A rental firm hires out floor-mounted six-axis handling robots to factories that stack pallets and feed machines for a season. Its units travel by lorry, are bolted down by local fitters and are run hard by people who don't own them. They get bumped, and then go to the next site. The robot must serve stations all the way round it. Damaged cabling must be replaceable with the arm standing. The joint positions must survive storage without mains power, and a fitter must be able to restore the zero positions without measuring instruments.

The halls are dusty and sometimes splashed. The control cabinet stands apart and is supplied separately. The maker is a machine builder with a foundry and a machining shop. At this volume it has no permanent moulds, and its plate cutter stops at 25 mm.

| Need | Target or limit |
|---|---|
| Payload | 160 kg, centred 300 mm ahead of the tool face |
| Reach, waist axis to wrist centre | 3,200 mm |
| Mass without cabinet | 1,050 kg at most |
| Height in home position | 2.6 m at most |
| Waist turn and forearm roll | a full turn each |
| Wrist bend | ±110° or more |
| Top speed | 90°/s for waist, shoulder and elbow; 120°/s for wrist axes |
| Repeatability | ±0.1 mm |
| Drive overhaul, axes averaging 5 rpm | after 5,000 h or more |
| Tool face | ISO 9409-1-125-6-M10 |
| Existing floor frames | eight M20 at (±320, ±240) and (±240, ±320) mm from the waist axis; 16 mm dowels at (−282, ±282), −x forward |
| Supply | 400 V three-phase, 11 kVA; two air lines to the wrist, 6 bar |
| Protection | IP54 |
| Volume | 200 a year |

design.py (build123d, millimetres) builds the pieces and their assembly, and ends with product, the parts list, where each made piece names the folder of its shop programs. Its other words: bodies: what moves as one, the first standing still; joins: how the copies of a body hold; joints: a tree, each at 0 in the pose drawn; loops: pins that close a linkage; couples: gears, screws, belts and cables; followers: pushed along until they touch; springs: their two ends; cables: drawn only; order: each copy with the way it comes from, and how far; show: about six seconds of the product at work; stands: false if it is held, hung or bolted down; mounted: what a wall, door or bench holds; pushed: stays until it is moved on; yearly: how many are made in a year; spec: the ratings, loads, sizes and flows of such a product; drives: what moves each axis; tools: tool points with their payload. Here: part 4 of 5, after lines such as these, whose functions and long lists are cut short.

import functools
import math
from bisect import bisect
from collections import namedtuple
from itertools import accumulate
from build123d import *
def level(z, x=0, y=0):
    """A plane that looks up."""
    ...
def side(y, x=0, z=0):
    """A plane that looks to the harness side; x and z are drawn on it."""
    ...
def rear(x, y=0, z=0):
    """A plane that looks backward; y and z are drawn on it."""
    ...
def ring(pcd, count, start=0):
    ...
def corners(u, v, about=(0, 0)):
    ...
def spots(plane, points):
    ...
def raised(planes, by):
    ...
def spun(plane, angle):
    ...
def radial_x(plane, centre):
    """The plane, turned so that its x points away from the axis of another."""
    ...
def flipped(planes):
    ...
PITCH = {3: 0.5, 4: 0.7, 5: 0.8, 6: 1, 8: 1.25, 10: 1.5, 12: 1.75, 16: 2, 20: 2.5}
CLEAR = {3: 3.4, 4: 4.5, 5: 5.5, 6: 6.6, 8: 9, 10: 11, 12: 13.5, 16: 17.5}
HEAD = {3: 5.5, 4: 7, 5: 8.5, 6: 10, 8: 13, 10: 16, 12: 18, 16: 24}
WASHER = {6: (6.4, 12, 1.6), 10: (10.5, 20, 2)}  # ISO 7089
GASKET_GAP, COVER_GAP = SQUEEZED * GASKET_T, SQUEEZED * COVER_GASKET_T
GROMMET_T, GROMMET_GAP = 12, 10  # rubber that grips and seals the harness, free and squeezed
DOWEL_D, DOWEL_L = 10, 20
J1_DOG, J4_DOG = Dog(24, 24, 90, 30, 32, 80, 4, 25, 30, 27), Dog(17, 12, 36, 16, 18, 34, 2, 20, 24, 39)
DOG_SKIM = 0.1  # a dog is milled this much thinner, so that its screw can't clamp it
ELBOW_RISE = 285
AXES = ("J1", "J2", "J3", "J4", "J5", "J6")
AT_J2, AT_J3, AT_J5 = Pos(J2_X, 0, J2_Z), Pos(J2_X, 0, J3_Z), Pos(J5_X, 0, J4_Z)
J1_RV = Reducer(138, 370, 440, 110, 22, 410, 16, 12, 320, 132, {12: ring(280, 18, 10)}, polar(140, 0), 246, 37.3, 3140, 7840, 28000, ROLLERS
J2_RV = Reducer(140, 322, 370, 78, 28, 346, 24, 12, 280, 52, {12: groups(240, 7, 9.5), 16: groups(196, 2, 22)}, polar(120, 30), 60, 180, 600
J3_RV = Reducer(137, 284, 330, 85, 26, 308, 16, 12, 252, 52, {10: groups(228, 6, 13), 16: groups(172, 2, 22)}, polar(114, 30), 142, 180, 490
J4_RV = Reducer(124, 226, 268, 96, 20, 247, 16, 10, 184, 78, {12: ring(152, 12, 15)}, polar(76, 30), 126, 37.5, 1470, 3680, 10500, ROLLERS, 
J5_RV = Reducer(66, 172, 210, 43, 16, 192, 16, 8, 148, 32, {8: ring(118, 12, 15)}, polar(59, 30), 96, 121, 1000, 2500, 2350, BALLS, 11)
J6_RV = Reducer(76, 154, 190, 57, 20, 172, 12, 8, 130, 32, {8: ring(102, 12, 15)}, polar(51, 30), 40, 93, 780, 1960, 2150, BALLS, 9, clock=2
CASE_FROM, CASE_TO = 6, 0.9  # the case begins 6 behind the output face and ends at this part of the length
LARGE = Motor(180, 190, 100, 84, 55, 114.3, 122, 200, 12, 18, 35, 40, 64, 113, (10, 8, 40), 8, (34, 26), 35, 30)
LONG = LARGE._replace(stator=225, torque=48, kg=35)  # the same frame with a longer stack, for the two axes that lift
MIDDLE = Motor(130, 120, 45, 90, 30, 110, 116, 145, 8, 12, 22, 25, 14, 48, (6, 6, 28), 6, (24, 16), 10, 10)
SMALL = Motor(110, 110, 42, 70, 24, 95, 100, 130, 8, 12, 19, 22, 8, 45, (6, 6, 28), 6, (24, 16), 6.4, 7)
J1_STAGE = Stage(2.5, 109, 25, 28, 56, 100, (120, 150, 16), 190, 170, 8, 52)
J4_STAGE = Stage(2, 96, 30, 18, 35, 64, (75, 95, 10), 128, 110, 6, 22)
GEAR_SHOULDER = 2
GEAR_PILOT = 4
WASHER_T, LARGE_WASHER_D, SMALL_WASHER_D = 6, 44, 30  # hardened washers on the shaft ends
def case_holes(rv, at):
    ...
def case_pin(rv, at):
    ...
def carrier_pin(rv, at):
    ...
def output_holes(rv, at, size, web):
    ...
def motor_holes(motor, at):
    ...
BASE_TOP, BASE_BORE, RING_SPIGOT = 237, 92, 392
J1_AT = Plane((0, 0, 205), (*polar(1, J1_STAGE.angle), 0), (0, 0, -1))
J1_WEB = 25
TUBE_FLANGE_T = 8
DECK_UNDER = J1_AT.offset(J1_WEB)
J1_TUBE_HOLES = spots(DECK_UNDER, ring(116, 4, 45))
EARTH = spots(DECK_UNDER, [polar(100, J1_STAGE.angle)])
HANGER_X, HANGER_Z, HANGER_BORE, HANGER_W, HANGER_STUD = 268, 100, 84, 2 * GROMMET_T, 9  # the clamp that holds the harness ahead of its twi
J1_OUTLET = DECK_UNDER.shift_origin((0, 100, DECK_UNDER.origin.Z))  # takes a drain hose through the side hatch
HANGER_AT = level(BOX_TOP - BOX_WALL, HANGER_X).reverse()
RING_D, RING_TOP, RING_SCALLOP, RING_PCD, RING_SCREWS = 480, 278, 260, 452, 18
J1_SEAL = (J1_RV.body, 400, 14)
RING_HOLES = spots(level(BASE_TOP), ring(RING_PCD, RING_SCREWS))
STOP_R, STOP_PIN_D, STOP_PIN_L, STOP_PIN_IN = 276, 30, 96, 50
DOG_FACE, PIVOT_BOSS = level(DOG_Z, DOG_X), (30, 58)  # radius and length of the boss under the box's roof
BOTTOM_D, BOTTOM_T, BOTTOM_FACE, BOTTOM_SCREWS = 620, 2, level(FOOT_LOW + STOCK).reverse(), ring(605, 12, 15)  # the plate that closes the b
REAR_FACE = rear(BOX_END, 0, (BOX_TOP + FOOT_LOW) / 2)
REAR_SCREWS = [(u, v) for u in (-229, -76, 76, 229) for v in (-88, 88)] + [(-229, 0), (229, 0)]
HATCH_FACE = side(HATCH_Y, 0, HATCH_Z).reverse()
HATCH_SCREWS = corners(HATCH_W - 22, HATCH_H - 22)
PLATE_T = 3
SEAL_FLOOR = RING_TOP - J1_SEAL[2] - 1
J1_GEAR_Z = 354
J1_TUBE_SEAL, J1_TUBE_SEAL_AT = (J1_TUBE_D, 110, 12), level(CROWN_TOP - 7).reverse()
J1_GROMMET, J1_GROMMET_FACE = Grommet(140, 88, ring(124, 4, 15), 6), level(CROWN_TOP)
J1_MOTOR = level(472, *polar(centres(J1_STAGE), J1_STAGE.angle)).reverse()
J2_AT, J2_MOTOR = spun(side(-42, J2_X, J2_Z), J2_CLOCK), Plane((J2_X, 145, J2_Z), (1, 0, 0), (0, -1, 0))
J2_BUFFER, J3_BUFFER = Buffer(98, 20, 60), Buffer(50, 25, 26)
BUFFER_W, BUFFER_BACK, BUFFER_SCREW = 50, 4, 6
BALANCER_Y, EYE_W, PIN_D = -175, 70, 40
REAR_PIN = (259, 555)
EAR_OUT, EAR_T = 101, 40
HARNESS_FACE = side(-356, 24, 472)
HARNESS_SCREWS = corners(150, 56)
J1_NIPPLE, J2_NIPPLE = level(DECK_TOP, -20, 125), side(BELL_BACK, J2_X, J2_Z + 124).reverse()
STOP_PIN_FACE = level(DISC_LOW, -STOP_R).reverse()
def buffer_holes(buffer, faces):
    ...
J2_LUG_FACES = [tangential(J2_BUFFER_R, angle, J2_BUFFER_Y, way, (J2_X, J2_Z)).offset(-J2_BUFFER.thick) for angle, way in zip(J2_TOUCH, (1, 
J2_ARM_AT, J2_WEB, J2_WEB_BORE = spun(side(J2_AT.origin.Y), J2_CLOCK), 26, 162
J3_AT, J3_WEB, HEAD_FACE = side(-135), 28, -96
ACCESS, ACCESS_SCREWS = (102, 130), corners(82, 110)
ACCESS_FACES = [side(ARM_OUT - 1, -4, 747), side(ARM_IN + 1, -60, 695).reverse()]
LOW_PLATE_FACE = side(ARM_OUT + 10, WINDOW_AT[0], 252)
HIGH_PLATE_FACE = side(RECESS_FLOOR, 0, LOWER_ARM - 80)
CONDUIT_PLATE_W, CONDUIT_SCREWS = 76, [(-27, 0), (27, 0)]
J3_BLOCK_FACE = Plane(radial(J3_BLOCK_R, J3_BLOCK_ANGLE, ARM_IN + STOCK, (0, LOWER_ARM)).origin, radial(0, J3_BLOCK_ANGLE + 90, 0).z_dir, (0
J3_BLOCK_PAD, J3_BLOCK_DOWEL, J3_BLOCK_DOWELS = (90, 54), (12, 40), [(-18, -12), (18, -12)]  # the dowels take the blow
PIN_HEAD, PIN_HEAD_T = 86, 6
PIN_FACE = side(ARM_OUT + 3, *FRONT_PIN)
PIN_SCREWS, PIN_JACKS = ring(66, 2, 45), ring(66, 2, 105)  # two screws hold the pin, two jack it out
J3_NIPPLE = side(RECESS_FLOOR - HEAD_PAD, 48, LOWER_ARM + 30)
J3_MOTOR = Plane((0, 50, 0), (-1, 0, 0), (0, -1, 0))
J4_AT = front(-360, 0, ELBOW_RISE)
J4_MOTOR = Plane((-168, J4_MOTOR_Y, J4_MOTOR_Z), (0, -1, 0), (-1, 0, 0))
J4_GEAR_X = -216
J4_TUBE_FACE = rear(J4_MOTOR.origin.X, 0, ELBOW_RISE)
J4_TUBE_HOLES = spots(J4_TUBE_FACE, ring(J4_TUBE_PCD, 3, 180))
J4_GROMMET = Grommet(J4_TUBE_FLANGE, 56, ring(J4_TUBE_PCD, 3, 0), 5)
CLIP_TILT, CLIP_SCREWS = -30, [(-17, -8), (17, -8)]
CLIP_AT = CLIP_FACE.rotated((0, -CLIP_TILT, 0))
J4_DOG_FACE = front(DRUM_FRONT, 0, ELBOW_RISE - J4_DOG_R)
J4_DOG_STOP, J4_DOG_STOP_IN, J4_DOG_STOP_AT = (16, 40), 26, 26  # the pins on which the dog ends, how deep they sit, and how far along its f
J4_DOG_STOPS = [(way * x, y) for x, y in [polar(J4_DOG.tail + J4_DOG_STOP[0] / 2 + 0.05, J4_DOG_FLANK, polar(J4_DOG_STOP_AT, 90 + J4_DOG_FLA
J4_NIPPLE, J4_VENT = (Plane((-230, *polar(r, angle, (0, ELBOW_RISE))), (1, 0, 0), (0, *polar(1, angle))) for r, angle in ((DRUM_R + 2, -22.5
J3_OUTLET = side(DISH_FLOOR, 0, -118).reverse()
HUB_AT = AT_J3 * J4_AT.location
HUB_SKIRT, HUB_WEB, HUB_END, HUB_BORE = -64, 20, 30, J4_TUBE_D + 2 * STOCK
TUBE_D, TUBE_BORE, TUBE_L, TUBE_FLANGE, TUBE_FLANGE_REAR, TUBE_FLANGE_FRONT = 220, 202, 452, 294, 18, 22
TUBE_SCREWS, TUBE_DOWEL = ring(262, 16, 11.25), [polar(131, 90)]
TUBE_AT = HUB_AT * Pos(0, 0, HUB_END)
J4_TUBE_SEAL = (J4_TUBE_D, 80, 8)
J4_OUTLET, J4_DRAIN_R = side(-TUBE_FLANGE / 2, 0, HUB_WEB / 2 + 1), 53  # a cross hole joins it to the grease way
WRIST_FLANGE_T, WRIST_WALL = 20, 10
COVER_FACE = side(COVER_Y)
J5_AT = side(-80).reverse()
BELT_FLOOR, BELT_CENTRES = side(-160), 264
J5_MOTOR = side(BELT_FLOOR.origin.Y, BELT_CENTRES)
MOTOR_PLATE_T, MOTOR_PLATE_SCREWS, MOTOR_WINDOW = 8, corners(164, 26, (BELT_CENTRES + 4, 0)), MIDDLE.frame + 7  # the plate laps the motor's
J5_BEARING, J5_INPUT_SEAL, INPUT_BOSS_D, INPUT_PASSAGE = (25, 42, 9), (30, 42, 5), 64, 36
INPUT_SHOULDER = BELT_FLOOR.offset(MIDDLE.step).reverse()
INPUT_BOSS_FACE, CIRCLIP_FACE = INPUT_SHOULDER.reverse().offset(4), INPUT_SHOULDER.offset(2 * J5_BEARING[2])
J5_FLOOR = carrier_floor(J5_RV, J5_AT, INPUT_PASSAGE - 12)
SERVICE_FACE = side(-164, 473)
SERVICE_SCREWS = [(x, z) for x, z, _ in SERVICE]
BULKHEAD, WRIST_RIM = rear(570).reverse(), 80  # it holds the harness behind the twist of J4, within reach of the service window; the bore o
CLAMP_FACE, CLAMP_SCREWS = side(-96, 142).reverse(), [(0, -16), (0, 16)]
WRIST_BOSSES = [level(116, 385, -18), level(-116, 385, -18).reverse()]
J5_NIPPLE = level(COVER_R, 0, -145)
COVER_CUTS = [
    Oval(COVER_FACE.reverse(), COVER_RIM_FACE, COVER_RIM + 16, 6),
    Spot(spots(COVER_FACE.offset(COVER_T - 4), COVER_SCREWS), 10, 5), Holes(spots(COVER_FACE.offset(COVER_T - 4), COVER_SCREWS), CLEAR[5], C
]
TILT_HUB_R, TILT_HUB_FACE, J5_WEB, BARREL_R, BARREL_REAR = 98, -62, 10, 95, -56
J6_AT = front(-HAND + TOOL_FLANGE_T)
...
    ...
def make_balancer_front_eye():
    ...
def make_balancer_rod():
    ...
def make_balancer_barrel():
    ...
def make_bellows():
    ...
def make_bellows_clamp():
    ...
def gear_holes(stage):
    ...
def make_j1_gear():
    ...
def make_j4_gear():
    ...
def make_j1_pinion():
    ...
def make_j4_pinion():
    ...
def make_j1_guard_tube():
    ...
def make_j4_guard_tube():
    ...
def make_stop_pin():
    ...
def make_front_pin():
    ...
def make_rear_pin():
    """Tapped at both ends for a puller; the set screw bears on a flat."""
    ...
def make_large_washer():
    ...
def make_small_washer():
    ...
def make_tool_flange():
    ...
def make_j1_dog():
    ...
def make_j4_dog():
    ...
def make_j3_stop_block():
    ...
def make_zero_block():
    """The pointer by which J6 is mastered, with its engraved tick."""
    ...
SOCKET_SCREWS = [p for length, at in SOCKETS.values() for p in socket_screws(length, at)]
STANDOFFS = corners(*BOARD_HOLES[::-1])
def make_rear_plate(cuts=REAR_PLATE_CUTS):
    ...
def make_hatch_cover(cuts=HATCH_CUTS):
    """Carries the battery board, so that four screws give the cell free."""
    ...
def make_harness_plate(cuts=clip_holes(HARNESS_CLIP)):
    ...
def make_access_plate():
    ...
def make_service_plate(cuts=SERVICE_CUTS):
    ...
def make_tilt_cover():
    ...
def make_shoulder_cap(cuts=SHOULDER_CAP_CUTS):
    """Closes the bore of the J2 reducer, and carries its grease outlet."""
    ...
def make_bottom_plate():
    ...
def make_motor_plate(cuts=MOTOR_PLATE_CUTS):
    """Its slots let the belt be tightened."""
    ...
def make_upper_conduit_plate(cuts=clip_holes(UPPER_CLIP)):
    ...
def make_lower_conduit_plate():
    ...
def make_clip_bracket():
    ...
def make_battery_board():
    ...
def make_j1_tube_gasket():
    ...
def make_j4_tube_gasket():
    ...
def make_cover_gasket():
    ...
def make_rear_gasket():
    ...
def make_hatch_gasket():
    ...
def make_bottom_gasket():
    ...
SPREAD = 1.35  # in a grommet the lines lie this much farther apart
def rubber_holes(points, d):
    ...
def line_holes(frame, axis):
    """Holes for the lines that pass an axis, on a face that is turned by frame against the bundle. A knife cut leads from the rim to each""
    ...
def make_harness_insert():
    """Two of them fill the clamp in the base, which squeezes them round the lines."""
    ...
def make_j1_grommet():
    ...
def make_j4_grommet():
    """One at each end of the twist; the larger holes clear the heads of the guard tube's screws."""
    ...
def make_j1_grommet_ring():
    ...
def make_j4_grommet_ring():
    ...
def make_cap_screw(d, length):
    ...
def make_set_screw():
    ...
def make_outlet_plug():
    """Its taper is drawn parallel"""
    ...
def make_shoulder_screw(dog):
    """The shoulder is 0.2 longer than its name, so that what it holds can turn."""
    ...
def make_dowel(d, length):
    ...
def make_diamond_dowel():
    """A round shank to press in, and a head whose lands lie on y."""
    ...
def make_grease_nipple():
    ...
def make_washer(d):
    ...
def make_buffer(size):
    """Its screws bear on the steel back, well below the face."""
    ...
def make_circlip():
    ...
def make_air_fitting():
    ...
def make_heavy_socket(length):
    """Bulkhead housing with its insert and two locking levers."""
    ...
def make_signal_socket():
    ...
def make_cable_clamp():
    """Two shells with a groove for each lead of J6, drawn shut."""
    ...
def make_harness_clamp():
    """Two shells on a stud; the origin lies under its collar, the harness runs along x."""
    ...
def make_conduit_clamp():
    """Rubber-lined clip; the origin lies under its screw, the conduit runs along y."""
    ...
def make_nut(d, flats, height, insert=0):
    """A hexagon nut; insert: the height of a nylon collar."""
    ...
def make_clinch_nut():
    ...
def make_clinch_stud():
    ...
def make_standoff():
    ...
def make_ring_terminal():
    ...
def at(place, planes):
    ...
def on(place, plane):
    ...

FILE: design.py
RV = dict(zip(AXES, (J1_RV, J2_RV, J3_RV, J4_RV, J5_RV, J6_RV)))
RV_AT = dict(zip(AXES, (J1_AT, J2_AT, on(AT_J3, J3_AT), on(AT_J3, J4_AT), on(AT_J5, J5_AT), on(AT_J5, J6_AT))))
MOTOR = dict(zip(AXES, (LARGE, LONG, LONG, MIDDLE, MIDDLE, SMALL)))
MOTOR_AT = dict(zip(AXES, (J1_MOTOR, J2_MOTOR, on(AT_J3, J3_MOTOR), on(AT_J3, J4_MOTOR), on(AT_J5, J5_MOTOR), on(AT_J5, J6_MOTOR))))
STAGE = {"J1": J1_STAGE, "J4": J4_STAGE}
GEAR_AT = {"J1": spun(level(J1_GEAR_Z), J1_STAGE.angle), "J4": on(AT_J3, spun(rear(J4_GEAR_X, 0, ELBOW_RISE), J4_STAGE.angle))}
PLUG_TURN = dict(zip(AXES, ((0, 0), (30, 30), (80, 80), (120, 90), (-90, -90), (20, 160))))
PLUG_AT = {j: [spun(p, turn) for p, turn in zip(at(MOTOR_AT[j].location, socket_planes(MOTOR[j])), PLUG_TURN[j])] for j in AXES}


def rotor_at(j):
    """A rotor with a pinion stands with a tooth gap toward the centre gear."""
    if j not in STAGE:
        return MOTOR_AT[j]
    toward = MOTOR_AT[j].to_local_coords(GEAR_AT[j].origin)
    return spun(MOTOR_AT[j], math.degrees(math.atan2(toward.Y, toward.X)) + 180 / STAGE[j].pinion)


def gap(plane, j):
    return abs((RV_AT[j].origin - plane.origin).dot(plane.z_dir))


REAR_AT, HATCH_AT, COVER_AT = REAR_FACE.offset(COVER_GAP), HATCH_FACE.offset(COVER_GAP), AT_J5 * Pos(0, -COVER_GAP, 0)
J1_TUBE_AT, J4_TUBE_AT = (face.offset(TUBE_FLANGE_T + GASKET_GAP).reverse() for face in (DECK_UNDER, on(AT_J3, J4_TUBE_FACE)))
EARTH_AT = [spun(EARTH[0], J1_STAGE.angle + 90), spun(spots(REAR_AT, [EARTH_STUD])[0].reverse(), 90)]
J5_INPUT_AT = on(AT_J5, BELT_FLOOR)
REAR_PIN_AT = side(BALANCER_Y - EAR_OUT, *REAR_PIN)
J1_DOG_AT, J4_DOG_AT = spun(DOG_FACE.offset(DOG_SKIM), 180), on(AT_J3, spun(J4_DOG_FACE.offset(DOG_SKIM), 90))
ZERO_AT = on(AT_J5, spots(J6_AT.offset(J6_RV.thick - J6_RV.seat), [(ZERO_X, 0)])[0])
BOARD_PLANE = spun(HATCH_AT.offset(PLATE_T - STANDOFF_L).reverse(), 90)
LOW_PLATE_AT, HIGH_PLATE_AT, BRACKET_AT = on(AT_J2, LOW_PLATE_FACE), on(AT_J2, HIGH_PLATE_FACE), on(AT_J3, spun(CLIP_AT.offset(PLATE_T).reverse(), 180))
CLIPS = [on(LOW_PLATE_AT.location, LOWER_CLIP), on(HIGH_PLATE_AT.location, UPPER_CLIP), on(BRACKET_AT.location, ELBOW_CLIP), on(HARNESS_FACE.location, HARNESS_CLIP)]
STUDS = raised(CLIPS + EARTH_AT[1:], -PLATE_T)
LOCK_NUTS = raised(CLIPS, CLIP_LEGS) + raised(EARTH_AT[1:], 1)
SERVICE_TOP = on(AT_J5, SERVICE_FACE.offset(PLATE_T))
NIPPLES = [J1_NIPPLE, J2_NIPPLE, on(AT_J2, J3_NIPPLE), on(AT_J3, J4_NIPPLE), *at(AT_J5, [J5_NIPPLE, J6_NIPPLE])]
OUTLETS = [J1_OUTLET, on(J2_AT.location, J2_OUTLET), on(AT_J3, J3_OUTLET), on(HUB_AT, J4_OUTLET), on(AT_J5, J5_OUTLET), on(RV_AT["J6"].location, J6_OUTLET), on(AT_J3, J4_VENT), on(AT_J5, J6_VENT)]
J3_BLOCK_AT = on(AT_J2, J3_BLOCK_FACE)
J3_BUFFERS = at(J3_BLOCK_AT.location, J3_BLOCK_ENDS)
FITTINGS = spots(REAR_AT.offset(PLATE_T), REAR_FITTINGS) + spots(SERVICE_TOP, SERVICE_FITTINGS)
DOWELS = raised([*at(TUBE_AT, [radial_x(spots(level(z), TUBE_DOWEL)[0], level(0)) for z in (0, TUBE_L)]),  # the lands of each stand square to the radius
                 *[radial_x(pin, RV_AT[j]) for j in AXES for pin in (case_pin(RV[j], RV_AT[j]).reverse(), carrier_pin(RV[j], RV_AT[j]))]], -DOWEL_L / 2)
BOTTOM_AT = BOTTOM_FACE.offset(COVER_GAP)
WRIST_WASHERS, PLATE_WASHERS = at(TUBE_AT, spots(level(TUBE_L + WRIST_FLANGE_T), TUBE_SCREWS)), spots(J5_INPUT_AT.offset(MOTOR_PLATE_T), MOTOR_PLATE_SCREWS)
GROMMET_FACES = [J1_GROMMET_FACE, J4_TUBE_AT.reverse(), on(AT_J5, BULKHEAD)]
J4_GROMMETS = [GROMMET_FACES[1], GROMMET_FACES[2].offset(GROMMET_T).reverse()]  # both look backward
J5_BEARINGS = [on(AT_J5, INPUT_SHOULDER.offset(k * J5_BEARING[2])) for k in (0, 1)]
UPWARD, ACROSS, FORWARD = [0, 0, 1], [0, -1, 0], [-1, 0, 0]
ELBOW, WRIST = AT_J3.position, AT_J5.position
Station = namedtuple("Station", "body point heading spread", defaults=[1])


def run(body, *stations, origin=(0, 0, 0), spread=1):
    """Stations (point, heading) on one body."""
    return [Station(body, Vector(origin) + Vector(point), Vector(heading).normalized(), spread) for point, heading in stations]


def in_clip(body, clip):
    return run(body, (clip.from_local_coords((-CLIP_REACH, 0, CLIP_HEIGHT)), clip.y_dir))[0]


def in_grommet(body, face, heading):
    ends = sorted((face.offset(by).origin for by in (-1, GROMMET_GAP + PLATE_T)), key=Vector(heading).dot)
    return run(body, *[(point, heading) for point in ends], spread=SPREAD)


THROUGH_J1 = [*run("base", *[((HANGER_X + way * (HANGER_W / 2 + 2), 0, HANGER_Z), FORWARD) for way in (1, -1)], spread=SPREAD), *run("base", ((90, 0, 85), FORWARD), ((0, 0, 175), UPWARD)),
              *in_grommet("turntable", GROMMET_FACES[0], UPWARD)]
OVER_TURNTABLE = run("turntable", ((10, -50, 484), (0.22, -1, 0)), ((44, -170, 455), (0.2, -1, 0)), ((60, -286, 472), ACROSS), ((12, -335, 472), FORWARD))
IN_CONDUIT = [*run("turntable", ((-14, -335.7, 472), FORWARD)), in_clip("turntable", CLIPS[3]), *run("turntable", ((-150, -335, 472), FORWARD)),
              *run("lower arm", ((-362, -330, 700), UPWARD), ((-362, -316, 910), (0, 0.16, 1))), in_clip("lower arm", CLIPS[0]),
              *run("lower arm", ((-356, -212, 1200), (0.08, 0.1, 1)), ((-312, -194, 1540), (0.14, 0.05, 1))), in_clip("lower arm", CLIPS[1]),
              # 570 of free conduit bow out round the head of the arm: over the whole range of J3 they touch nothing, and bend to no less than R105
              *run("lower arm", ((0, -250, 0), (0, -0.63, 0.78)), origin=ELBOW), *run("elbow", ((-19, -341, 170), (-0.2, 0, 1)), origin=ELBOW),
              in_clip("elbow", CLIPS[2]), *run("elbow", ((-52, -120, 292), (-0.05, 1, 0)), origin=ELBOW)]
PAST_BRANCHES = run("elbow", ((-104, -20, 286), (-0.83, 0.56, -0.03)), origin=ELBOW)
THROUGH_J4 = [*in_grommet("elbow", GROMMET_FACES[1], FORWARD), *run("elbow", ((-260, 0, ELBOW_RISE), FORWARD), origin=ELBOW), *run("forearm", ((1300, 0, 0), FORWARD), origin=WRIST),
              *in_grommet("forearm", GROMMET_FACES[2], FORWARD)]
SPINE = THROUGH_J1 + OVER_TURNTABLE + IN_CONDUIT + PAST_BRANCHES + THROUGH_J4

STATIONS_TO = {1: len(THROUGH_J1), 3: len(THROUGH_J1 + OVER_TURNTABLE + IN_CONDUIT), 5: len(SPINE)}


def cross_sections():
    """The plane of the bundle at each station; it follows the bends without twist."""
    across, last = Vector(0, 1, 0), Vector(FORWARD)
    for _, point, heading, _ in SPINE:
        across, last = across - (last + heading) * (across.dot(heading) / (1 + last.dot(heading))), heading
        yield Plane(point, across, heading)


SECTIONS = list(cross_sections())
CLAMPED, *GRIPPED = [section_ for section_, station in zip(SECTIONS, SPINE) if station.spread > 1][::2]
IN_GROMMET = [Plane(face.location.inverse() * section_.location) for face, section_ in zip(GROMMET_FACES, GRIPPED)]
INSERT_CUTS = line_holes(Plane.XY, 1)
J1_GROMMET_CUTS = [rubber_holes(J1_GROMMET.screws, CLEAR[J1_GROMMET.screw]), *line_holes(IN_GROMMET[0], 1)]
J4_GROMMET_CUTS = [rubber_holes(J4_GROMMET.screws, CLEAR[J4_GROMMET.screw]), rubber_holes([(-x, -y) for x, y in J4_GROMMET.screws], HEAD[5] + 1), *line_holes(IN_GROMMET[1], 4)]

YELLOW, BLACK, STEEL, DARK_STEEL = "#f0cb14 paint", "#1c1c1e paint", "bright steel", "blackened steel"
Screws = namedtuple("Screws", "d length heads body finish")
case_heads = lambda j: raised(case_holes(RV[j], RV_AT[j]), RV[j].thick)
motor_heads = lambda j: raised(motor_holes(MOTOR[j], MOTOR_AT[j]), MOTOR[j].flange)
plate_heads = lambda face, points: spots(face.offset(PLATE_T), points)
ring_heads = lambda k, grommet: plate_heads(GROMMET_FACES[k].offset(GROMMET_GAP), grommet.screws)
input_head = lambda j: [MOTOR_AT[j].offset(MOTOR[j].length + 1 + INPUT_GRIP)]
# Screws of the drive train are class 12.9 and tightened to torque; in and on the as-cast aluminium of the wrist they get the torque of class 8.8, the M6 two thirds of that.
# Those in turning shafts and gears, those of the grommets and the set screw go in with thread locker.
SCREWS = {
    "J1 tube screw": Screws(6, 20, raised(J1_TUBE_HOLES, TUBE_FLANGE_T + GASKET_GAP), "base", DARK_STEEL),
    "Earth screw": Screws(6, 10, raised(EARTH, 1), "base", "zinc steel"),
    "Seal ring screw": Screws(12, 45, raised(RING_HOLES, RING_SCALLOP - BASE_TOP), "base", YELLOW),
    "Rear plate screw": Screws(6, 12, plate_heads(REAR_AT, REAR_SCREWS), "base", DARK_STEEL),
    "Hatch screw": Screws(6, 12, plate_heads(HATCH_AT, HATCH_SCREWS), "base", DARK_STEEL),
    "Bottom screw": Screws(5, 10, spots(BOTTOM_AT.offset(BOTTOM_T), BOTTOM_SCREWS), "base", DARK_STEEL),
    "Socket screw": Screws(4, 10, spots(REAR_AT.offset(PLATE_T + 4), SOCKET_SCREWS), "base", "zinc steel"),
    "Board screw": Screws(3, 8, spots(BOARD_PLANE.offset(BOARD_T), corners(*BOARD_HOLES)), "base", "zinc steel"),
    "J1 carrier screw": Screws(12, 45, output_holes(J1_RV, J1_AT, 12, J1_WEB), "base", DARK_STEEL),
    "J1 case screw": Screws(12, 40, case_heads("J1"), "turntable", DARK_STEEL),
    "J1 gear screw": Screws(8, 25, at(GEAR_AT["J1"].location, gear_holes(J1_STAGE)[0].floors), "J1 gear", DARK_STEEL),
    "J1 pinion screw": Screws(8, 30, [MOTOR_AT["J1"].offset(LARGE.step + J1_STAGE.pinion_length + WASHER_T)], "J1 rotor", DARK_STEEL),
    "J1 motor screw": Screws(12, 35, motor_heads("J1"), "turntable", DARK_STEEL),
    "J1 grommet screw": Screws(6, 20, ring_heads(0, J1_GROMMET), "turntable", DARK_STEEL),
    "J2 case screw": Screws(12, 50, case_heads("J2"), "turntable", DARK_STEEL),
    "J2 motor screw": Screws(12, 35, motor_heads("J2"), "turntable", DARK_STEEL),
    "J2 input screw": Screws(8, 35, input_head("J2"), "J2 rotor", DARK_STEEL),
    "Harness plate screw": Screws(6, 12, plate_heads(HARNESS_FACE, HARNESS_SCREWS), "turntable", DARK_STEEL),
    "J2 buffer screw": Screws(BUFFER_SCREW, 16, raised(buffer_holes(J2_BUFFER, J2_LUG_FACES), BUFFER_BACK), "turntable", DARK_STEEL),
    "J2 outer screw": Screws(12, 45, output_holes(J2_RV, J2_AT, 12, J2_WEB), "lower arm", YELLOW),
    "J2 inner screw": Screws(16, 50, output_holes(J2_RV, J2_AT, 16, J2_WEB), "lower arm", YELLOW),
    "Shoulder cap screw": Screws(6, 20, spots(J2_AT.offset(SHOULDER_CAP_T), SHOULDER_CAP_SCREWS), "lower arm", YELLOW),
    "Front pin screw": Screws(6, 16, at(AT_J2, spots(PIN_FACE.offset(PIN_HEAD_T), PIN_SCREWS)), "lower arm", YELLOW),
    "Outer access screw": Screws(6, 12, at(AT_J2, plate_heads(ACCESS_FACES[0], ACCESS_SCREWS)), "lower arm", DARK_STEEL),
    "Inner access screw": Screws(6, 12, at(AT_J2, plate_heads(ACCESS_FACES[1], ACCESS_SCREWS)), "lower arm", DARK_STEEL),
    "Conduit plate screw": Screws(6, 12, plate_heads(LOW_PLATE_AT, CONDUIT_SCREWS) + plate_heads(HIGH_PLATE_AT, CONDUIT_SCREWS), "lower arm", DARK_STEEL),
    "Stop block screw": Screws(16, 55, [on(J3_BLOCK_AT.location, J3_BLOCK_SEAT)], "lower arm", DARK_STEEL),
    "J3 buffer screw": Screws(BUFFER_SCREW, 12, raised(buffer_holes(J3_BUFFER, J3_BUFFERS), BUFFER_BACK), "lower arm", DARK_STEEL),
    "J3 outer screw": Screws(10, 45, output_holes(J3_RV, RV_AT["J3"], 10, J3_WEB), "lower arm", YELLOW),
    "J3 inner screw": Screws(16, 50, output_holes(J3_RV, RV_AT["J3"], 16, J3_WEB), "lower arm", YELLOW),
    "J3 case screw": Screws(12, 45, case_heads("J3"), "elbow", DARK_STEEL),
    "J3 motor screw": Screws(12, 35, motor_heads("J3"), "elbow", DARK_STEEL),
    "J3 input screw": Screws(8, 35, input_head("J3"), "J3 rotor", DARK_STEEL),
    "Bracket screw": Screws(6, 12, at(AT_J3, plate_heads(CLIP_AT, CLIP_SCREWS)), "elbow", DARK_STEEL),
    "J4 tube screw": Screws(5, 16, at(AT_J3, raised(J4_TUBE_HOLES, TUBE_FLANGE_T + GASKET_GAP)), "elbow", DARK_STEEL),
    "J4 grommet screw": Screws(5, 20, ring_heads(1, J4_GROMMET), "elbow", DARK_STEEL),
    "J4 case screw": Screws(10, 35, case_heads("J4"), "elbow", DARK_STEEL),
    "J4 gear screw": Screws(6, 16, at(GEAR_AT["J4"].location, gear_holes(J4_STAGE)[0].floors), "J4 gear", DARK_STEEL),
    "J4 pinion screw": Screws(6, 20, [MOTOR_AT["J4"].offset(MIDDLE.step + J4_STAGE.pinion_length + WASHER_T)], "J4 rotor", DARK_STEEL),
    "J4 motor screw": Screws(8, 25, motor_heads("J4"), "elbow", DARK_STEEL),
    "J4 carrier screw": Screws(12, 40, output_holes(J4_RV, RV_AT["J4"], 12, HUB_WEB), "forearm", DARK_STEEL),
    "Tube screw": Screws(10, 35, at(TUBE_AT, spots(level(TUBE_FLANGE_REAR), TUBE_SCREWS)), "forearm", YELLOW),
    "Wrist grommet screw": Screws(5, 25, ring_heads(2, J4_GROMMET), "forearm", DARK_STEEL),
    "Wrist screw": Screws(10, 40, raised(WRIST_WASHERS, WASHER[10][2]), "forearm", YELLOW),
    "J5 case screw": Screws(8, 35, case_heads("J5"), "forearm", YELLOW),
    "Boss screw": Screws(8, 12, at(AT_J5, WRIST_BOSSES), "forearm", YELLOW),
    "Motor plate screw": Screws(6, 20, raised(PLATE_WASHERS, WASHER[6][2]), "forearm", DARK_STEEL),
    "J5 motor screw": Screws(8, 20, motor_heads("J5"), "forearm", DARK_STEEL),
    "J5 input screw": Screws(6, 20, [J5_INPUT_AT.offset(MIDDLE.step + PULLEY_L + WASHER_T)], "J5 input", DARK_STEEL),
    "J5 pulley screw": Screws(6, 20, [MOTOR_AT["J5"].offset(MIDDLE.step + PULLEY_L + WASHER_T)], "J5 rotor", DARK_STEEL),
    "Cover screw": Screws(5, 16, at(COVER_AT, COVER_CUTS[1].floors), "forearm", DARK_STEEL),
    "Service plate screw": Screws(5, 12, spots(SERVICE_TOP, SERVICE_SCREWS), "forearm", DARK_STEEL),
    "Signal socket screw": Screws(3, 8, spots(SERVICE_TOP.offset(3), corners(SIGNAL_HOLES, SIGNAL_HOLES, SIGNAL_AT)), "forearm", "zinc steel"),
    "Clamp screw": Screws(5, 35, at(AT_J5, spots(CLAMP_FACE.offset(CLAMP_H), CLAMP_SCREWS)), "forearm", DARK_STEEL),
    "J5 carrier screw": Screws(8, 25, output_holes(J5_RV, RV_AT["J5"], 8, J5_WEB), "tilt body", DARK_STEEL),
    "Tilt cover screw": Screws(5, 10, at(AT_J5, plate_heads(TILT_COVER_FACE, TILT_COVER_SCREWS)), "tilt body", DARK_STEEL),
    "J6 case screw": Screws(8, 30, case_heads("J6")[1:-1], "tilt body", YELLOW),
    "Zero block screw": Screws(8, 40, spots(ZERO_AT.offset(ZERO_FOOT), ZERO_SCREWS), "tilt body", DARK_STEEL),
    "J6 motor screw": Screws(8, 25, motor_heads("J6"), "tilt body", DARK_STEEL),
    "J6 input screw": Screws(6, 30, input_head("J6"), "J6 rotor", DARK_STEEL),
    "Tool flange screw": Screws(8, 30, output_holes(J6_RV, RV_AT["J6"], 8, TOOL_SCREW_SEAT), "flange", DARK_STEEL),
}


def screws(name):
    s = SCREWS[name]
    return copies(make_cap_screw(s.d, s.length), s.heads)


def copies(piece, planes):
    return [p.location * piece for p in planes]


def motors(make, size):
    return copies(make(size), [rotor_at(j) if make is make_motor_rotor else MOTOR_AT[j] for j in AXES if MOTOR[j] is size])


def motor_rings(size):
    return copies(make_o_ring(size.face_ring), [MOTOR_AT[j].offset(O_RING_CORD / 2 - O_RING_GROOVE[1]) for j in AXES if MOTOR[j].frame == size.frame])


def key_at(j):
    return on(rotor_at(j).location, key_place(MOTOR[j]))


def plugs(d):
    return [(j, p) for j in AXES for p, size in zip(PLUG_AT[j], MOTOR[j].plugs) if size == d]


if __name__ == "__main__":
    assembly = Compound(children=[
        Pos() * make_base(),  # Base-1
        Pos() * make_seal_ring(),  # Seal ring-1
        Pos() * make_turntable(),  # Turntable-1
        AT_J2 * make_lower_arm(),  # Lower arm-1
        AT_J3 * make_elbow_housing(),  # Elbow housing-1
        HUB_AT * make_forearm_hub(),  # Forearm hub-1
        TUBE_AT * make_extension_tube(),  # Extension tube-1
        AT_J5 * make_wrist_housing(),  # Wrist housing-1
        COVER_AT * make_oval_cover(),  # Oval cover-1
        AT_J5 * make_tilt_body(),  # Tilt body-1
        RV_AT["J6"].location * make_tool_flange(),  # Tool flange-1
        GEAR_AT["J1"].location * make_j1_gear(),  # J1 gear-1
        GEAR_AT["J4"].location * make_j4_gear(),  # J4 gear-1
        rotor_at("J1").offset(LARGE.step).location * make_j1_pinion(),  # J1 pinion-1
        rotor_at("J4").offset(MIDDLE.step).location * make_j4_pinion(),  # J4 pinion-1
        MOTOR_AT["J1"].offset(LARGE.step + J1_STAGE.pinion_length).location * make_large_washer(),  # Large washer-1
        *copies(make_small_washer(), raised([MOTOR_AT["J4"], MOTOR_AT["J5"], J5_INPUT_AT], MIDDLE.step + PULLEY_L)),  # Small washer
        J1_TUBE_AT.location * make_j1_guard_tube(),  # J1 guard tube-1
        J4_TUBE_AT.location * make_j4_guard_tube(),  # J4 guard tube-1
        STOP_PIN_FACE.offset(-STOP_PIN_IN).location * make_stop_pin(),  # Stop pin-1
        J1_DOG_AT.location * make_j1_dog(),  # J1 dog-1
        J4_DOG_AT.location * make_j4_dog(),  # J4 dog-1
        J3_BLOCK_AT.location * make_j3_stop_block(),  # J3 stop block-1
        ZERO_AT.location * make_zero_block(),  # Zero block-1
        AT_J2 * PIN_FACE.location * make_front_pin(),  # Front pin-1
        REAR_PIN_AT.location * make_rear_pin(),  # Rear pin-1
        J5_INPUT_AT.location * make_motor_plate(),  # Motor plate-1
        REAR_AT.location * make_rear_plate(),  # Rear plate-1
        HATCH_AT.location * make_hatch_cover(),  # Hatch cover-1
        BOTTOM_AT.location * make_bottom_plate(),  # Bottom plate-1
        HARNESS_FACE.location * make_harness_plate(),  # Harness plate-1
        J2_AT.location * make_shoulder_cap(),  # Shoulder cap-1
        *copies(make_access_plate(), at(AT_J2, ACCESS_FACES)),  # Access plate
        LOW_PLATE_AT.location * make_lower_conduit_plate(),  # Lower conduit plate-1
        HIGH_PLATE_AT.location * make_upper_conduit_plate(),  # Upper conduit plate-1
        BRACKET_AT.location * make_clip_bracket(),  # Clip bracket-1
        AT_J5 * SERVICE_FACE.location * make_service_plate(),  # Service plate-1
        AT_J5 * TILT_COVER_FACE.location * make_tilt_cover(),  # Tilt cover-1
        BOARD_PLANE.location * make_battery_board(),  # Battery board-1
        GROMMET_FACES[0].location * make_j1_grommet(),  # J1 grommet-1
        *copies(make_j4_grommet(), J4_GROMMETS),  # J4 grommet
        GROMMET_FACES[0].offset(GROMMET_GAP).location * make_j1_grommet_ring(),  # J1 grommet ring-1
        *copies(make_j4_grommet_ring(), raised(GROMMET_FACES[1:], GROMMET_GAP)),  # J4 grommet ring
        *copies(make_harness_insert(), [CLAMPED.offset(2 + k * GROMMET_T) for k in (0, 1)]),  # Harness insert
        BOTTOM_FACE.location * make_bottom_gasket(),  # Bottom gasket-1
        J1_TUBE_AT.offset(TUBE_FLANGE_T).location * make_j1_tube_gasket(),  # J1 tube gasket-1
        J4_TUBE_AT.offset(TUBE_FLANGE_T).location * make_j4_tube_gasket(),  # J4 tube gasket-1
        AT_J5 * COVER_FACE.location * make_cover_gasket(),  # Cover gasket-1
        REAR_FACE.location * make_rear_gasket(),  # Rear gasket-1
        HATCH_FACE.location * make_hatch_gasket(),  # Hatch gasket-1
        *motors(make_motor_stator, LARGE),  # Large stator
        *motors(make_motor_brake, LARGE),  # Large brake
        *motors(make_motor_encoder, LARGE),  # Large encoder
        *motors(make_motor_rotor, LARGE),  # Large rotor
        *motors(make_motor_stator, LONG),  # Long stator
        *motors(make_motor_brake, LONG),  # Long brake
        *motors(make_motor_encoder, LONG),  # Long encoder
        *motors(make_motor_rotor, LONG),  # Long rotor
        *motors(make_motor_stator, MIDDLE),  # Middle stator
        *motors(make_motor_brake, MIDDLE),  # Middle brake
        *motors(make_motor_encoder, MIDDLE),  # Middle encoder
        *motors(make_motor_rotor, MIDDLE),  # Middle rotor
        *motors(make_motor_stator, SMALL),  # Small stator
        *motors(make_motor_brake, SMALL),  # Small brake
        *motors(make_motor_encoder, SMALL),  # Small encoder
        *motors(make_motor_rotor, SMALL),  # Small rotor
        *motor_rings(LARGE),  # Large motor ring
        *motor_rings(MIDDLE),  # Middle motor ring
        *motor_rings(SMALL),  # Small motor ring
        RV_AT["J1"].location * make_reducer_case(J1_RV),  # J1 case-1
        RV_AT["J1"].location * make_reducer_carrier(J1_RV),  # J1 carrier-1
        RV_AT["J1"].location * make_reducer_bearings(J1_RV),  # J1 bearings-1
        RV_AT["J1"].location * make_reducer_discs(J1_RV),  # J1 discs-1
        RV_AT["J1"].location * make_reducer_cranks(J1_RV),  # J1 cranks-1
        RV_AT["J1"].offset(-CASE_FROM).reverse().location * make_lip_seal(reducer_seal(J1_RV)),  # J1 seal-1
        RV_AT["J1"].offset(-J1_RV.seat - O_RING_AT).location * make_o_ring(o_ring_bore(J1_RV)),  # J1 O-ring-1
        RV_AT["J1"].offset(O_RING_CORD / 2 - O_RING_GROOVE[1]).location * make_o_ring(J1_RV.face_ring),  # J1 face ring-1
        RV_AT["J2"].location * make_reducer_case(J2_RV),  # J2 case-1
        RV_AT["J2"].location * make_reducer_carrier(J2_RV),  # J2 carrier-1
        RV_AT["J2"].location * make_reducer_bearings(J2_RV),  # J2 bearings-1
        RV_AT["J2"].location * make_reducer_discs(J2_RV),  # J2 discs-1
        RV_AT["J2"].location * make_reducer_cranks(J2_RV),  # J2 cranks-1
        RV_AT["J2"].offset(-CASE_FROM).reverse().location * make_lip_seal(reducer_seal(J2_RV)),  # J2 seal-1
        RV_AT["J2"].offset(-J2_RV.seat - O_RING_AT).location * make_o_ring(o_ring_bore(J2_RV)),  # J2 O-ring-1
        RV_AT["J2"].offset(O_RING_CORD / 2 - O_RING_GROOVE[1]).location * make_o_ring(J2_RV.face_ring),  # J2 face ring-1
        RV_AT["J3"].location * make_reducer_case(J3_RV),  # J3 case-1
        RV_AT["J3"].location * make_reducer_carrier(J3_RV),  # J3 carrier-1
        RV_AT["J3"].location * make_reducer_bearings(J3_RV),  # J3 bearings-1
        RV_AT["J3"].location * make_reducer_discs(J3_RV),  # J3 discs-1
        RV_AT["J3"].location * make_reducer_cranks(J3_RV),  # J3 cranks-1
        RV_AT["J3"].offset(-CASE_FROM).reverse().location * make_lip_seal(reducer_seal(J3_RV)),  # J3 seal-1
        RV_AT["J3"].offset(-J3_RV.seat - O_RING_AT).location * make_o_ring(o_ring_bore(J3_RV)),  # J3 O-ring-1
        RV_AT["J3"].offset(O_RING_CORD / 2 - O_RING_GROOVE[1]).location * make_o_ring(J3_RV.face_ring),  # J3 face ring-1
        RV_AT["J4"].location * make_reducer_case(J4_RV),  # J4 case-1
        RV_AT["J4"].location * make_reducer_carrier(J4_RV),  # J4 carrier-1
        RV_AT["J4"].location * make_reducer_bearings(J4_RV),  # J4 bearings-1
        RV_AT["J4"].location * make_reducer_discs(J4_RV),  # J4 discs-1
        RV_AT["J4"].location * make_reducer_cranks(J4_RV),  # J4 cranks-1
        RV_AT["J4"].offset(-CASE_FROM).reverse().location * make_lip_seal(reducer_seal(J4_RV)),  # J4 seal-1
        RV_AT["J4"].offset(-J4_RV.seat - O_RING_AT).location * make_o_ring(o_ring_bore(J4_RV)),  # J4 O-ring-1
        RV_AT["J4"].offset(O_RING_CORD / 2 - O_RING_GROOVE[1]).location * make_o_ring(J4_RV.face_ring),  # J4 face ring-1
        RV_AT["J5"].location * make_reducer_case(J5_RV),  # J5 case-1
        RV_AT["J5"].location * make_reducer_carrier(J5_RV),  # J5 carrier-1
        RV_AT["J5"].location * make_reducer_bearings(J5_RV),  # J5 bearings-1
        RV_AT["J5"].location * make_reducer_discs(J5_RV),  # J5 discs-1
        RV_AT["J5"].location * make_reducer_cranks(J5_RV),  # J5 cranks-1
        RV_AT["J5"].offset(-CASE_FROM).reverse().location * make_lip_seal(reducer_seal(J5_RV)),  # J5 seal-1
        RV_AT["J5"].offset(-J5_RV.seat - O_RING_AT).location * make_o_ring(o_ring_bore(J5_RV)),  # J5 O-ring-1
        RV_AT["J5"].offset(O_RING_CORD / 2 - O_RING_GROOVE[1]).location * make_o_ring(J5_RV.face_ring),  # J5 face ring-1
        RV_AT["J6"].location * make_reducer_case(J6_RV),  # J6 case-1
        RV_AT["J6"].location * make_reducer_carrier(J6_RV),  # J6 carrier-1
        RV_AT["J6"].location * make_reducer_bearings(J6_RV),  # J6 bearings-1
        RV_AT["J6"].location * make_reducer_discs(J6_RV),  # J6 discs-1
        RV_AT["J6"].location * make_reducer_cranks(J6_RV),  # J6 cranks-1
        RV_AT["J6"].offset(-CASE_FROM).reverse().location * make_lip_seal(reducer_seal(J6_RV)),  # J6 seal-1
        RV_AT["J6"].offset(-J6_RV.seat - O_RING_AT).location * make_o_ring(o_ring_bore(J6_RV)),  # J6 O-ring-1
        RV_AT["J6"].offset(O_RING_CORD / 2 - O_RING_GROOVE[1]).location * make_o_ring(J6_RV.face_ring),  # J6 face ring-1
        GEAR_AT["J1"].location * make_input_sleeve(J1_RV, J1_STAGE, gap(GEAR_AT["J1"], "J1")),  # J1 input-1
        MOTOR_AT["J2"].location * make_input_gear(J2_RV, LONG, gap(MOTOR_AT["J2"], "J2")),  # J2 input-1
        MOTOR_AT["J3"].location * make_input_gear(J3_RV, LONG, gap(MOTOR_AT["J3"], "J3")),  # J3 input-1
        GEAR_AT["J4"].location * make_input_sleeve(J4_RV, J4_STAGE, gap(GEAR_AT["J4"], "J4")),  # J4 input-1
        J5_INPUT_AT.location * make_j5_input_gear(),  # J5 input-1
        MOTOR_AT["J6"].location * make_input_gear(J6_RV, SMALL, gap(MOTOR_AT["J6"], "J6")),  # J6 input-1
        GEAR_AT["J1"].offset(J1_STAGE.width + GEAR_SHOULDER).location * make_bearing_inner(J1_STAGE.bearing),  # J1 bearing inner-1
        GEAR_AT["J1"].offset(J1_STAGE.width + GEAR_SHOULDER).location * make_bearing_outer(J1_STAGE.bearing),  # J1 bearing outer-1
        GEAR_AT["J4"].offset(J4_STAGE.width + GEAR_SHOULDER).location * make_bearing_inner(J4_STAGE.bearing),  # J4 bearing inner-1
        GEAR_AT["J4"].offset(J4_STAGE.width + GEAR_SHOULDER).location * make_bearing_outer(J4_STAGE.bearing),  # J4 bearing outer-1
        *copies(make_bearing_inner(J5_BEARING), J5_BEARINGS),  # J5 bearing inner
        *copies(make_bearing_outer(J5_BEARING), J5_BEARINGS),  # J5 bearing outer
        AT_J5 * CIRCLIP_FACE.offset(0.05).location * make_circlip(),  # J5 circlip-1
        level(SEAL_FLOOR).location * make_lip_seal(J1_SEAL),  # J1 ring seal-1

        J1_TUBE_SEAL_AT.location * make_lip_seal(J1_TUBE_SEAL),  # J1 tube seal-1
        HUB_AT * level(HUB_WEB - 1).reverse().location * make_lip_seal(J4_TUBE_SEAL),  # J4 tube seal-1
        AT_J5 * J5_FLOOR.floor.offset(-J5_INPUT_SEAL[2] - 0.5).location * make_lip_seal(J5_INPUT_SEAL),  # J5 input seal-1
        *copies(make_key(LARGE), [key_at(j) for j in AXES[:3]]),  # Large key
        *copies(make_key(MIDDLE), [key_at(j) for j in AXES[3:]] + [on(J5_INPUT_AT.location, key_place(MIDDLE))]),  # Small key
        *copies(make_pulley(), raised([MOTOR_AT["J5"], J5_INPUT_AT], MIDDLE.step)),  # Pulley
        J5_INPUT_AT.offset(MIDDLE.step + (PULLEY_NOSE + PULLEY_L) / 2).location * make_belt(),  # Belt-1
        BALANCER_AT.location * make_balancer_rear_eye(),  # Balancer rear eye-1
        BALANCER_AT.location * make_balancer_rod(),  # Balancer rod-1
        BALANCER_AT.location * make_balancer_barrel(),  # Balancer barrel-1
        BALANCER_AT.location * make_balancer_front_eye(),  # Balancer front eye-1
        BALANCER_AT.location * make_bellows(),  # Bellows-1
        BALANCER_AT.offset(BARREL_FROM + CUFF).location * make_bellows_clamp(),  # Bellows clamp-1
        *copies(make_plug(34), [p for _, p in plugs(34)]),  # Plug 34
        *copies(make_plug(26), [p for _, p in plugs(26)]),  # Plug 26
        *copies(make_plug(24), [p for _, p in plugs(24)]),  # Plug 24
        *copies(make_plug(16), [p for _, p in plugs(16)]),  # Plug 16
        *copies(make_heavy_socket(SOCKETS["Power socket"][0]), plate_heads(REAR_AT, [SOCKETS["Power socket"][1]])),  # Power socket
        *copies(make_heavy_socket(SOCKETS["Encoder socket"][0]), plate_heads(REAR_AT, [SOCKETS["Encoder socket"][1]])),  # Encoder socket
        *copies(make_heavy_socket(SOCKETS["Tool socket"][0]), plate_heads(REAR_AT, [SOCKETS["Tool socket"][1]])),  # Tool socket
        *copies(make_signal_socket(), spots(SERVICE_TOP, [SIGNAL_AT])),  # Signal socket
        *copies(make_air_fitting(), FITTINGS),  # Air fitting
        *copies(make_standoff(), flipped(plate_heads(HATCH_AT, STANDOFFS))),  # Standoff
        *copies(make_nut(16, 24, 8), flipped(raised(FITTINGS, -PLATE_T))),  # Fitting nut
        *copies(make_clinch_nut(), flipped(spots(REAR_AT, SOCKET_SCREWS))),  # Clinch nut
        *copies(make_clinch_stud(), STUDS),  # Clinch stud
        *copies(make_nut(6, 10, 5.2, 1.8), LOCK_NUTS),  # Lock nut
        *copies(make_ring_terminal(), EARTH_AT),  # Earth terminal
        HANGER_AT.location * make_harness_clamp(),  # Harness clamp-1
        *copies(make_conduit_clamp(), CLIPS),  # Conduit clamp
        AT_J5 * CLAMP_FACE.location * make_cable_clamp(),  # Cable clamp-1
        *copies(make_grease_nipple(), NIPPLES),  # Grease nipple
        *copies(make_outlet_plug(), OUTLETS),  # Outlet plug
        *copies(make_buffer(J2_BUFFER), J2_LUG_FACES),  # Buffer
        *copies(make_buffer(J3_BUFFER), J3_BUFFERS),  # Long buffer
        *copies(make_dowel(*J3_BLOCK_DOWEL), spots(J3_BLOCK_AT.offset(-J3_BLOCK_DOWEL[1] / 2), J3_BLOCK_DOWELS)),  # Block dowel
        *copies(make_washer(10), WRIST_WASHERS),  # Wrist washer
        *copies(make_washer(6), PLATE_WASHERS),  # Plate washer
        *copies(make_diamond_dowel(), DOWELS),  # Dowel
        *copies(make_dowel(*J4_DOG_STOP), at(AT_J3, spots(J4_DOG_FACE.offset(-J4_DOG_STOP_IN), J4_DOG_STOPS))),  # Dog stop
        DOG_FACE.offset(-J1_DOG.sunk).location * make_shoulder_screw(J1_DOG),  # J1 dog screw-1
        AT_J3 * J4_DOG_FACE.offset(-J4_DOG.sunk).location * make_shoulder_screw(J4_DOG),  # J4 dog screw-1
        rear(REAR_PIN[0] + PIN_D / 2 - PIN_FLAT + SET_SCREW_L, BALANCER_Y - EAR_OUT + EAR_T / 2, REAR_PIN[1]).location * make_set_screw(),  # Set screw-1
        *screws("J1 tube screw"),  # J1 tube screw
        *screws("Earth screw"),  # Earth screw
        *screws("Seal ring screw"),  # Seal ring screw
        *screws("Rear plate screw"),  # Rear plate screw
        *screws("Hatch screw"),  # Hatch screw
        *screws("Bottom screw"),  # Bottom screw
        *screws("Socket screw"),  # Socket screw
        *screws("Board screw"),  # Board screw
        *screws("J1 carrier screw"),  # J1 carrier screw
        *screws("J1 case screw"),  # J1 case screw
        *screws("J1 gear screw"),  # J1 gear screw
        *screws("J1 pinion screw"),  # J1 pinion screw
        *screws("J1 motor screw"),  # J1 motor screw
        *screws("J1 grommet screw"),  # J1 grommet screw
        *screws("J2 case screw"),  # J2 case screw
        *screws("J2 motor screw"),  # J2 motor screw
        *screws("J2 input screw"),  # J2 input screw
        *screws("Harness plate screw"),  # Harness plate screw
        *screws("J2 buffer screw"),  # J2 buffer screw
        *screws("J2 outer screw"),  # J2 outer screw
        *screws("J2 inner screw"),  # J2 inner screw
        *screws("Shoulder cap screw"),  # Shoulder cap screw
        *screws("Front pin screw"),  # Front pin screw
        *screws("Outer access screw"),  # Outer access screw
        *screws("Inner access screw"),  # Inner access screw
        *screws("Conduit plate screw"),  # Conduit plate screw
        *screws("Stop block screw"),  # Stop block screw
        *screws("J3 buffer screw"),  # J3 buffer screw
        *screws("J3 outer screw"),  # J3 outer screw
        *screws("J3 inner screw"),  # J3 inner screw
        *screws("J3 case screw"),  # J3 case screw
        *screws("J3 motor screw"),  # J3 motor screw
        *screws("J3 input screw"),  # J3 input screw
        *screws("Bracket screw"),  # Bracket screw
        *screws("J4 tube screw"),  # J4 tube screw
        *screws("J4 grommet screw"),  # J4 grommet screw
        *screws("J4 case screw"),  # J4 case screw
        *screws("J4 gear screw"),  # J4 gear screw
        *screws("J4 pinion screw"),  # J4 pinion screw
        *screws("J4 motor screw"),  # J4 motor screw
        *screws("J4 carrier screw"),  # J4 carrier screw
        *screws("Tube screw"),  # Tube screw
        *screws("Wrist grommet screw"),  # Wrist grommet screw
        *screws("Wrist screw"),  # Wrist screw
        *screws("J5 case screw"),  # J5 case screw
        *screws("Boss screw"),  # Boss screw
        *screws("Motor plate screw"),  # Motor plate screw
        *screws("J5 motor screw"),  # J5 motor screw
        *screws("J5 input screw"),  # J5 input screw
        *screws("J5 pulley screw"),  # J5 pulley screw
        *screws("Cover screw"),  # Cover screw
        *screws("Service plate screw"),  # Service plate screw
        *screws("Signal socket screw"),  # Signal socket screw
        *screws("Clamp screw"),  # Clamp screw
        *screws("J5 carrier screw"),  # J5 carrier screw
        *screws("Tilt cover screw"),  # Tilt cover screw
        *screws("J6 case screw"),  # J6 case screw
        *screws("Zero block screw"),  # Zero block screw
        *screws("J6 motor screw"),  # J6 motor screw
        *screws("J6 input screw"),  # J6 input screw
        *screws("Tool flange screw"),  # Tool flange screw
    ])

# ---------------------------------------------------------------- pieces


def made(name, material, finish, **more):
    return {name: {"folder": name.lower().replace(" ", "_"), "material": material, "finish": finish, **more}}


def bought(name, what, material, finish, grams, **more):
    return {name: {"bought": what, "material": material, "finish": finish, "grams": round(grams, 1), **more}}


def thread(mouth, d, length, male=False, pitch=0):
    return {"male": male, "d": d, "pitch": pitch or PITCH[d], "from": list(mouth.origin), "to": list(mouth.offset(-length).origin)}


def named(name, *numbers):
    return [f"{name}-{n}" for n in numbers]


def all_of(name):
    return named(name, *range(1, len(SCREWS[name].heads) + 1))


SIZE_NAME = {LARGE: "Large", LONG: "Long", MIDDLE: "Middle", SMALL: "Small"}
MOTOR_NAME = {m: f"AC servo motor {m.frame} frame, 400 V {kw} kW, {m.torque} N m and {amps} A to {rpm} rpm, 3000 rpm max, PTC thermal protector, 24 V brake {brake} N m, 23-bit absolute encoder"
              for m, kw, amps, rpm, brake in ((LARGE, 5.5, 21, 1500, 50), (LONG, 7.5, 26, 1500, 72), (MIDDLE, 2, 6, 2000, 16), (SMALL, 2, 4, 3000, 8))}
BALANCER_NAME = "gas spring balancer 38 to 46 kN, stroke 180, with charging valve, sealed bearings in both eyes, and bellows"


def motor_pieces(m):
    size, what, grams = SIZE_NAME[m], MOTOR_NAME[m], 1000 * m.kg
    power, encoder = ([thread(p.offset(SOCKET_NECK), d, SOCKET_NECK, True, 1)] for p, d in zip(socket_planes(m), m.plugs))
    return {**bought(f"{size} stator", what, "aluminium", BLACK, 0.55 * grams), **bought(f"{size} brake", what, "steel", BLACK, 0.2 * grams, threads=power),
            **bought(f"{size} encoder", what, "aluminium", BLACK, 0.02 * grams, threads=encoder),
            **bought(f"{size} rotor", what, "steel", STEEL, 0.23 * grams, threads=[thread(level(m.length), m.end_screw, 3 * m.end_screw)])}


def reducer_pieces(j):
    rv, grams = RV[j], 1000 * RV[j].kg
    what = f"{'hollow ' * (j in STAGE)}cycloidal reducer, flange {rv.flange}, ratio {rv.ratio}, {rv.rated} N m, peak {rv.peak} N m, with {rv.bearings} main bearings for {rv.moment} N m, seal and input gear"
    outputs = [thread(p, size, output_thread(rv, size)) for size in rv.outputs for p in output_holes(rv, level(0), size, 0)]
    inputs = ([thread(p, STAGE[j].screw, SLEEVE_THREAD) for p in spots(level(GEAR_PILOT), ring(STAGE[j].pcd, GEAR_SCREWS))] if j in STAGE
              else [thread(level(MIDDLE.length), MIDDLE.end_screw, 3 * MIDDLE.end_screw)] if j == "J5" else [])
    case, carrier, bearings, discs, cranks, gear = (grams * share for share in ((0.32, 0.36, 0.07, 0.145, 0.018, 0.085) if j in STAGE else (0.29, 0.43, 0.06, 0.165, 0.04, 0.013)))
    return {**bought(f"{j} case", what, "steel", YELLOW if j in ("J5", "J6") else DARK_STEEL, case), **bought(f"{j} carrier", what, "steel", STEEL, carrier, threads=outputs),
            **bought(f"{j} bearings", what, "bearing steel", "chrome", bearings), **bought(f"{j} discs", what, "bearing steel", DARK_STEEL, discs),
            **bought(f"{j} cranks", what, "steel", STEEL, cranks), **bought(f"{j} input", what, "steel", STEEL, gear, threads=inputs),
            **bought(f"{j} seal", what, "rubber", "black rubber", 0.002 * grams), f"{j} O-ring": {"bought": f"ORING {o_ring_bore(rv)}x{O_RING_CORD}"},
            f"{j} face ring": {"bought": f"ORING {rv.face_ring}x{O_RING_CORD}"}}


def bearing_pieces(j, kind, size, grams):
    what = f"sealed {kind}, {size[0]} x {size[1]} x {size[2]}"
    return {**bought(f"{j} bearing inner", what, "bearing steel", STEEL, 0.35 * grams), **bought(f"{j} bearing outer", what, "bearing steel", STEEL, 0.65 * grams)}


def seal_piece(name, size, grams):
    return bought(name, f"rotary shaft seal {size[0]} x {size[1]} x {size[2]}, type A, nbr", "rubber", "black rubber", grams)


PIECES = {}
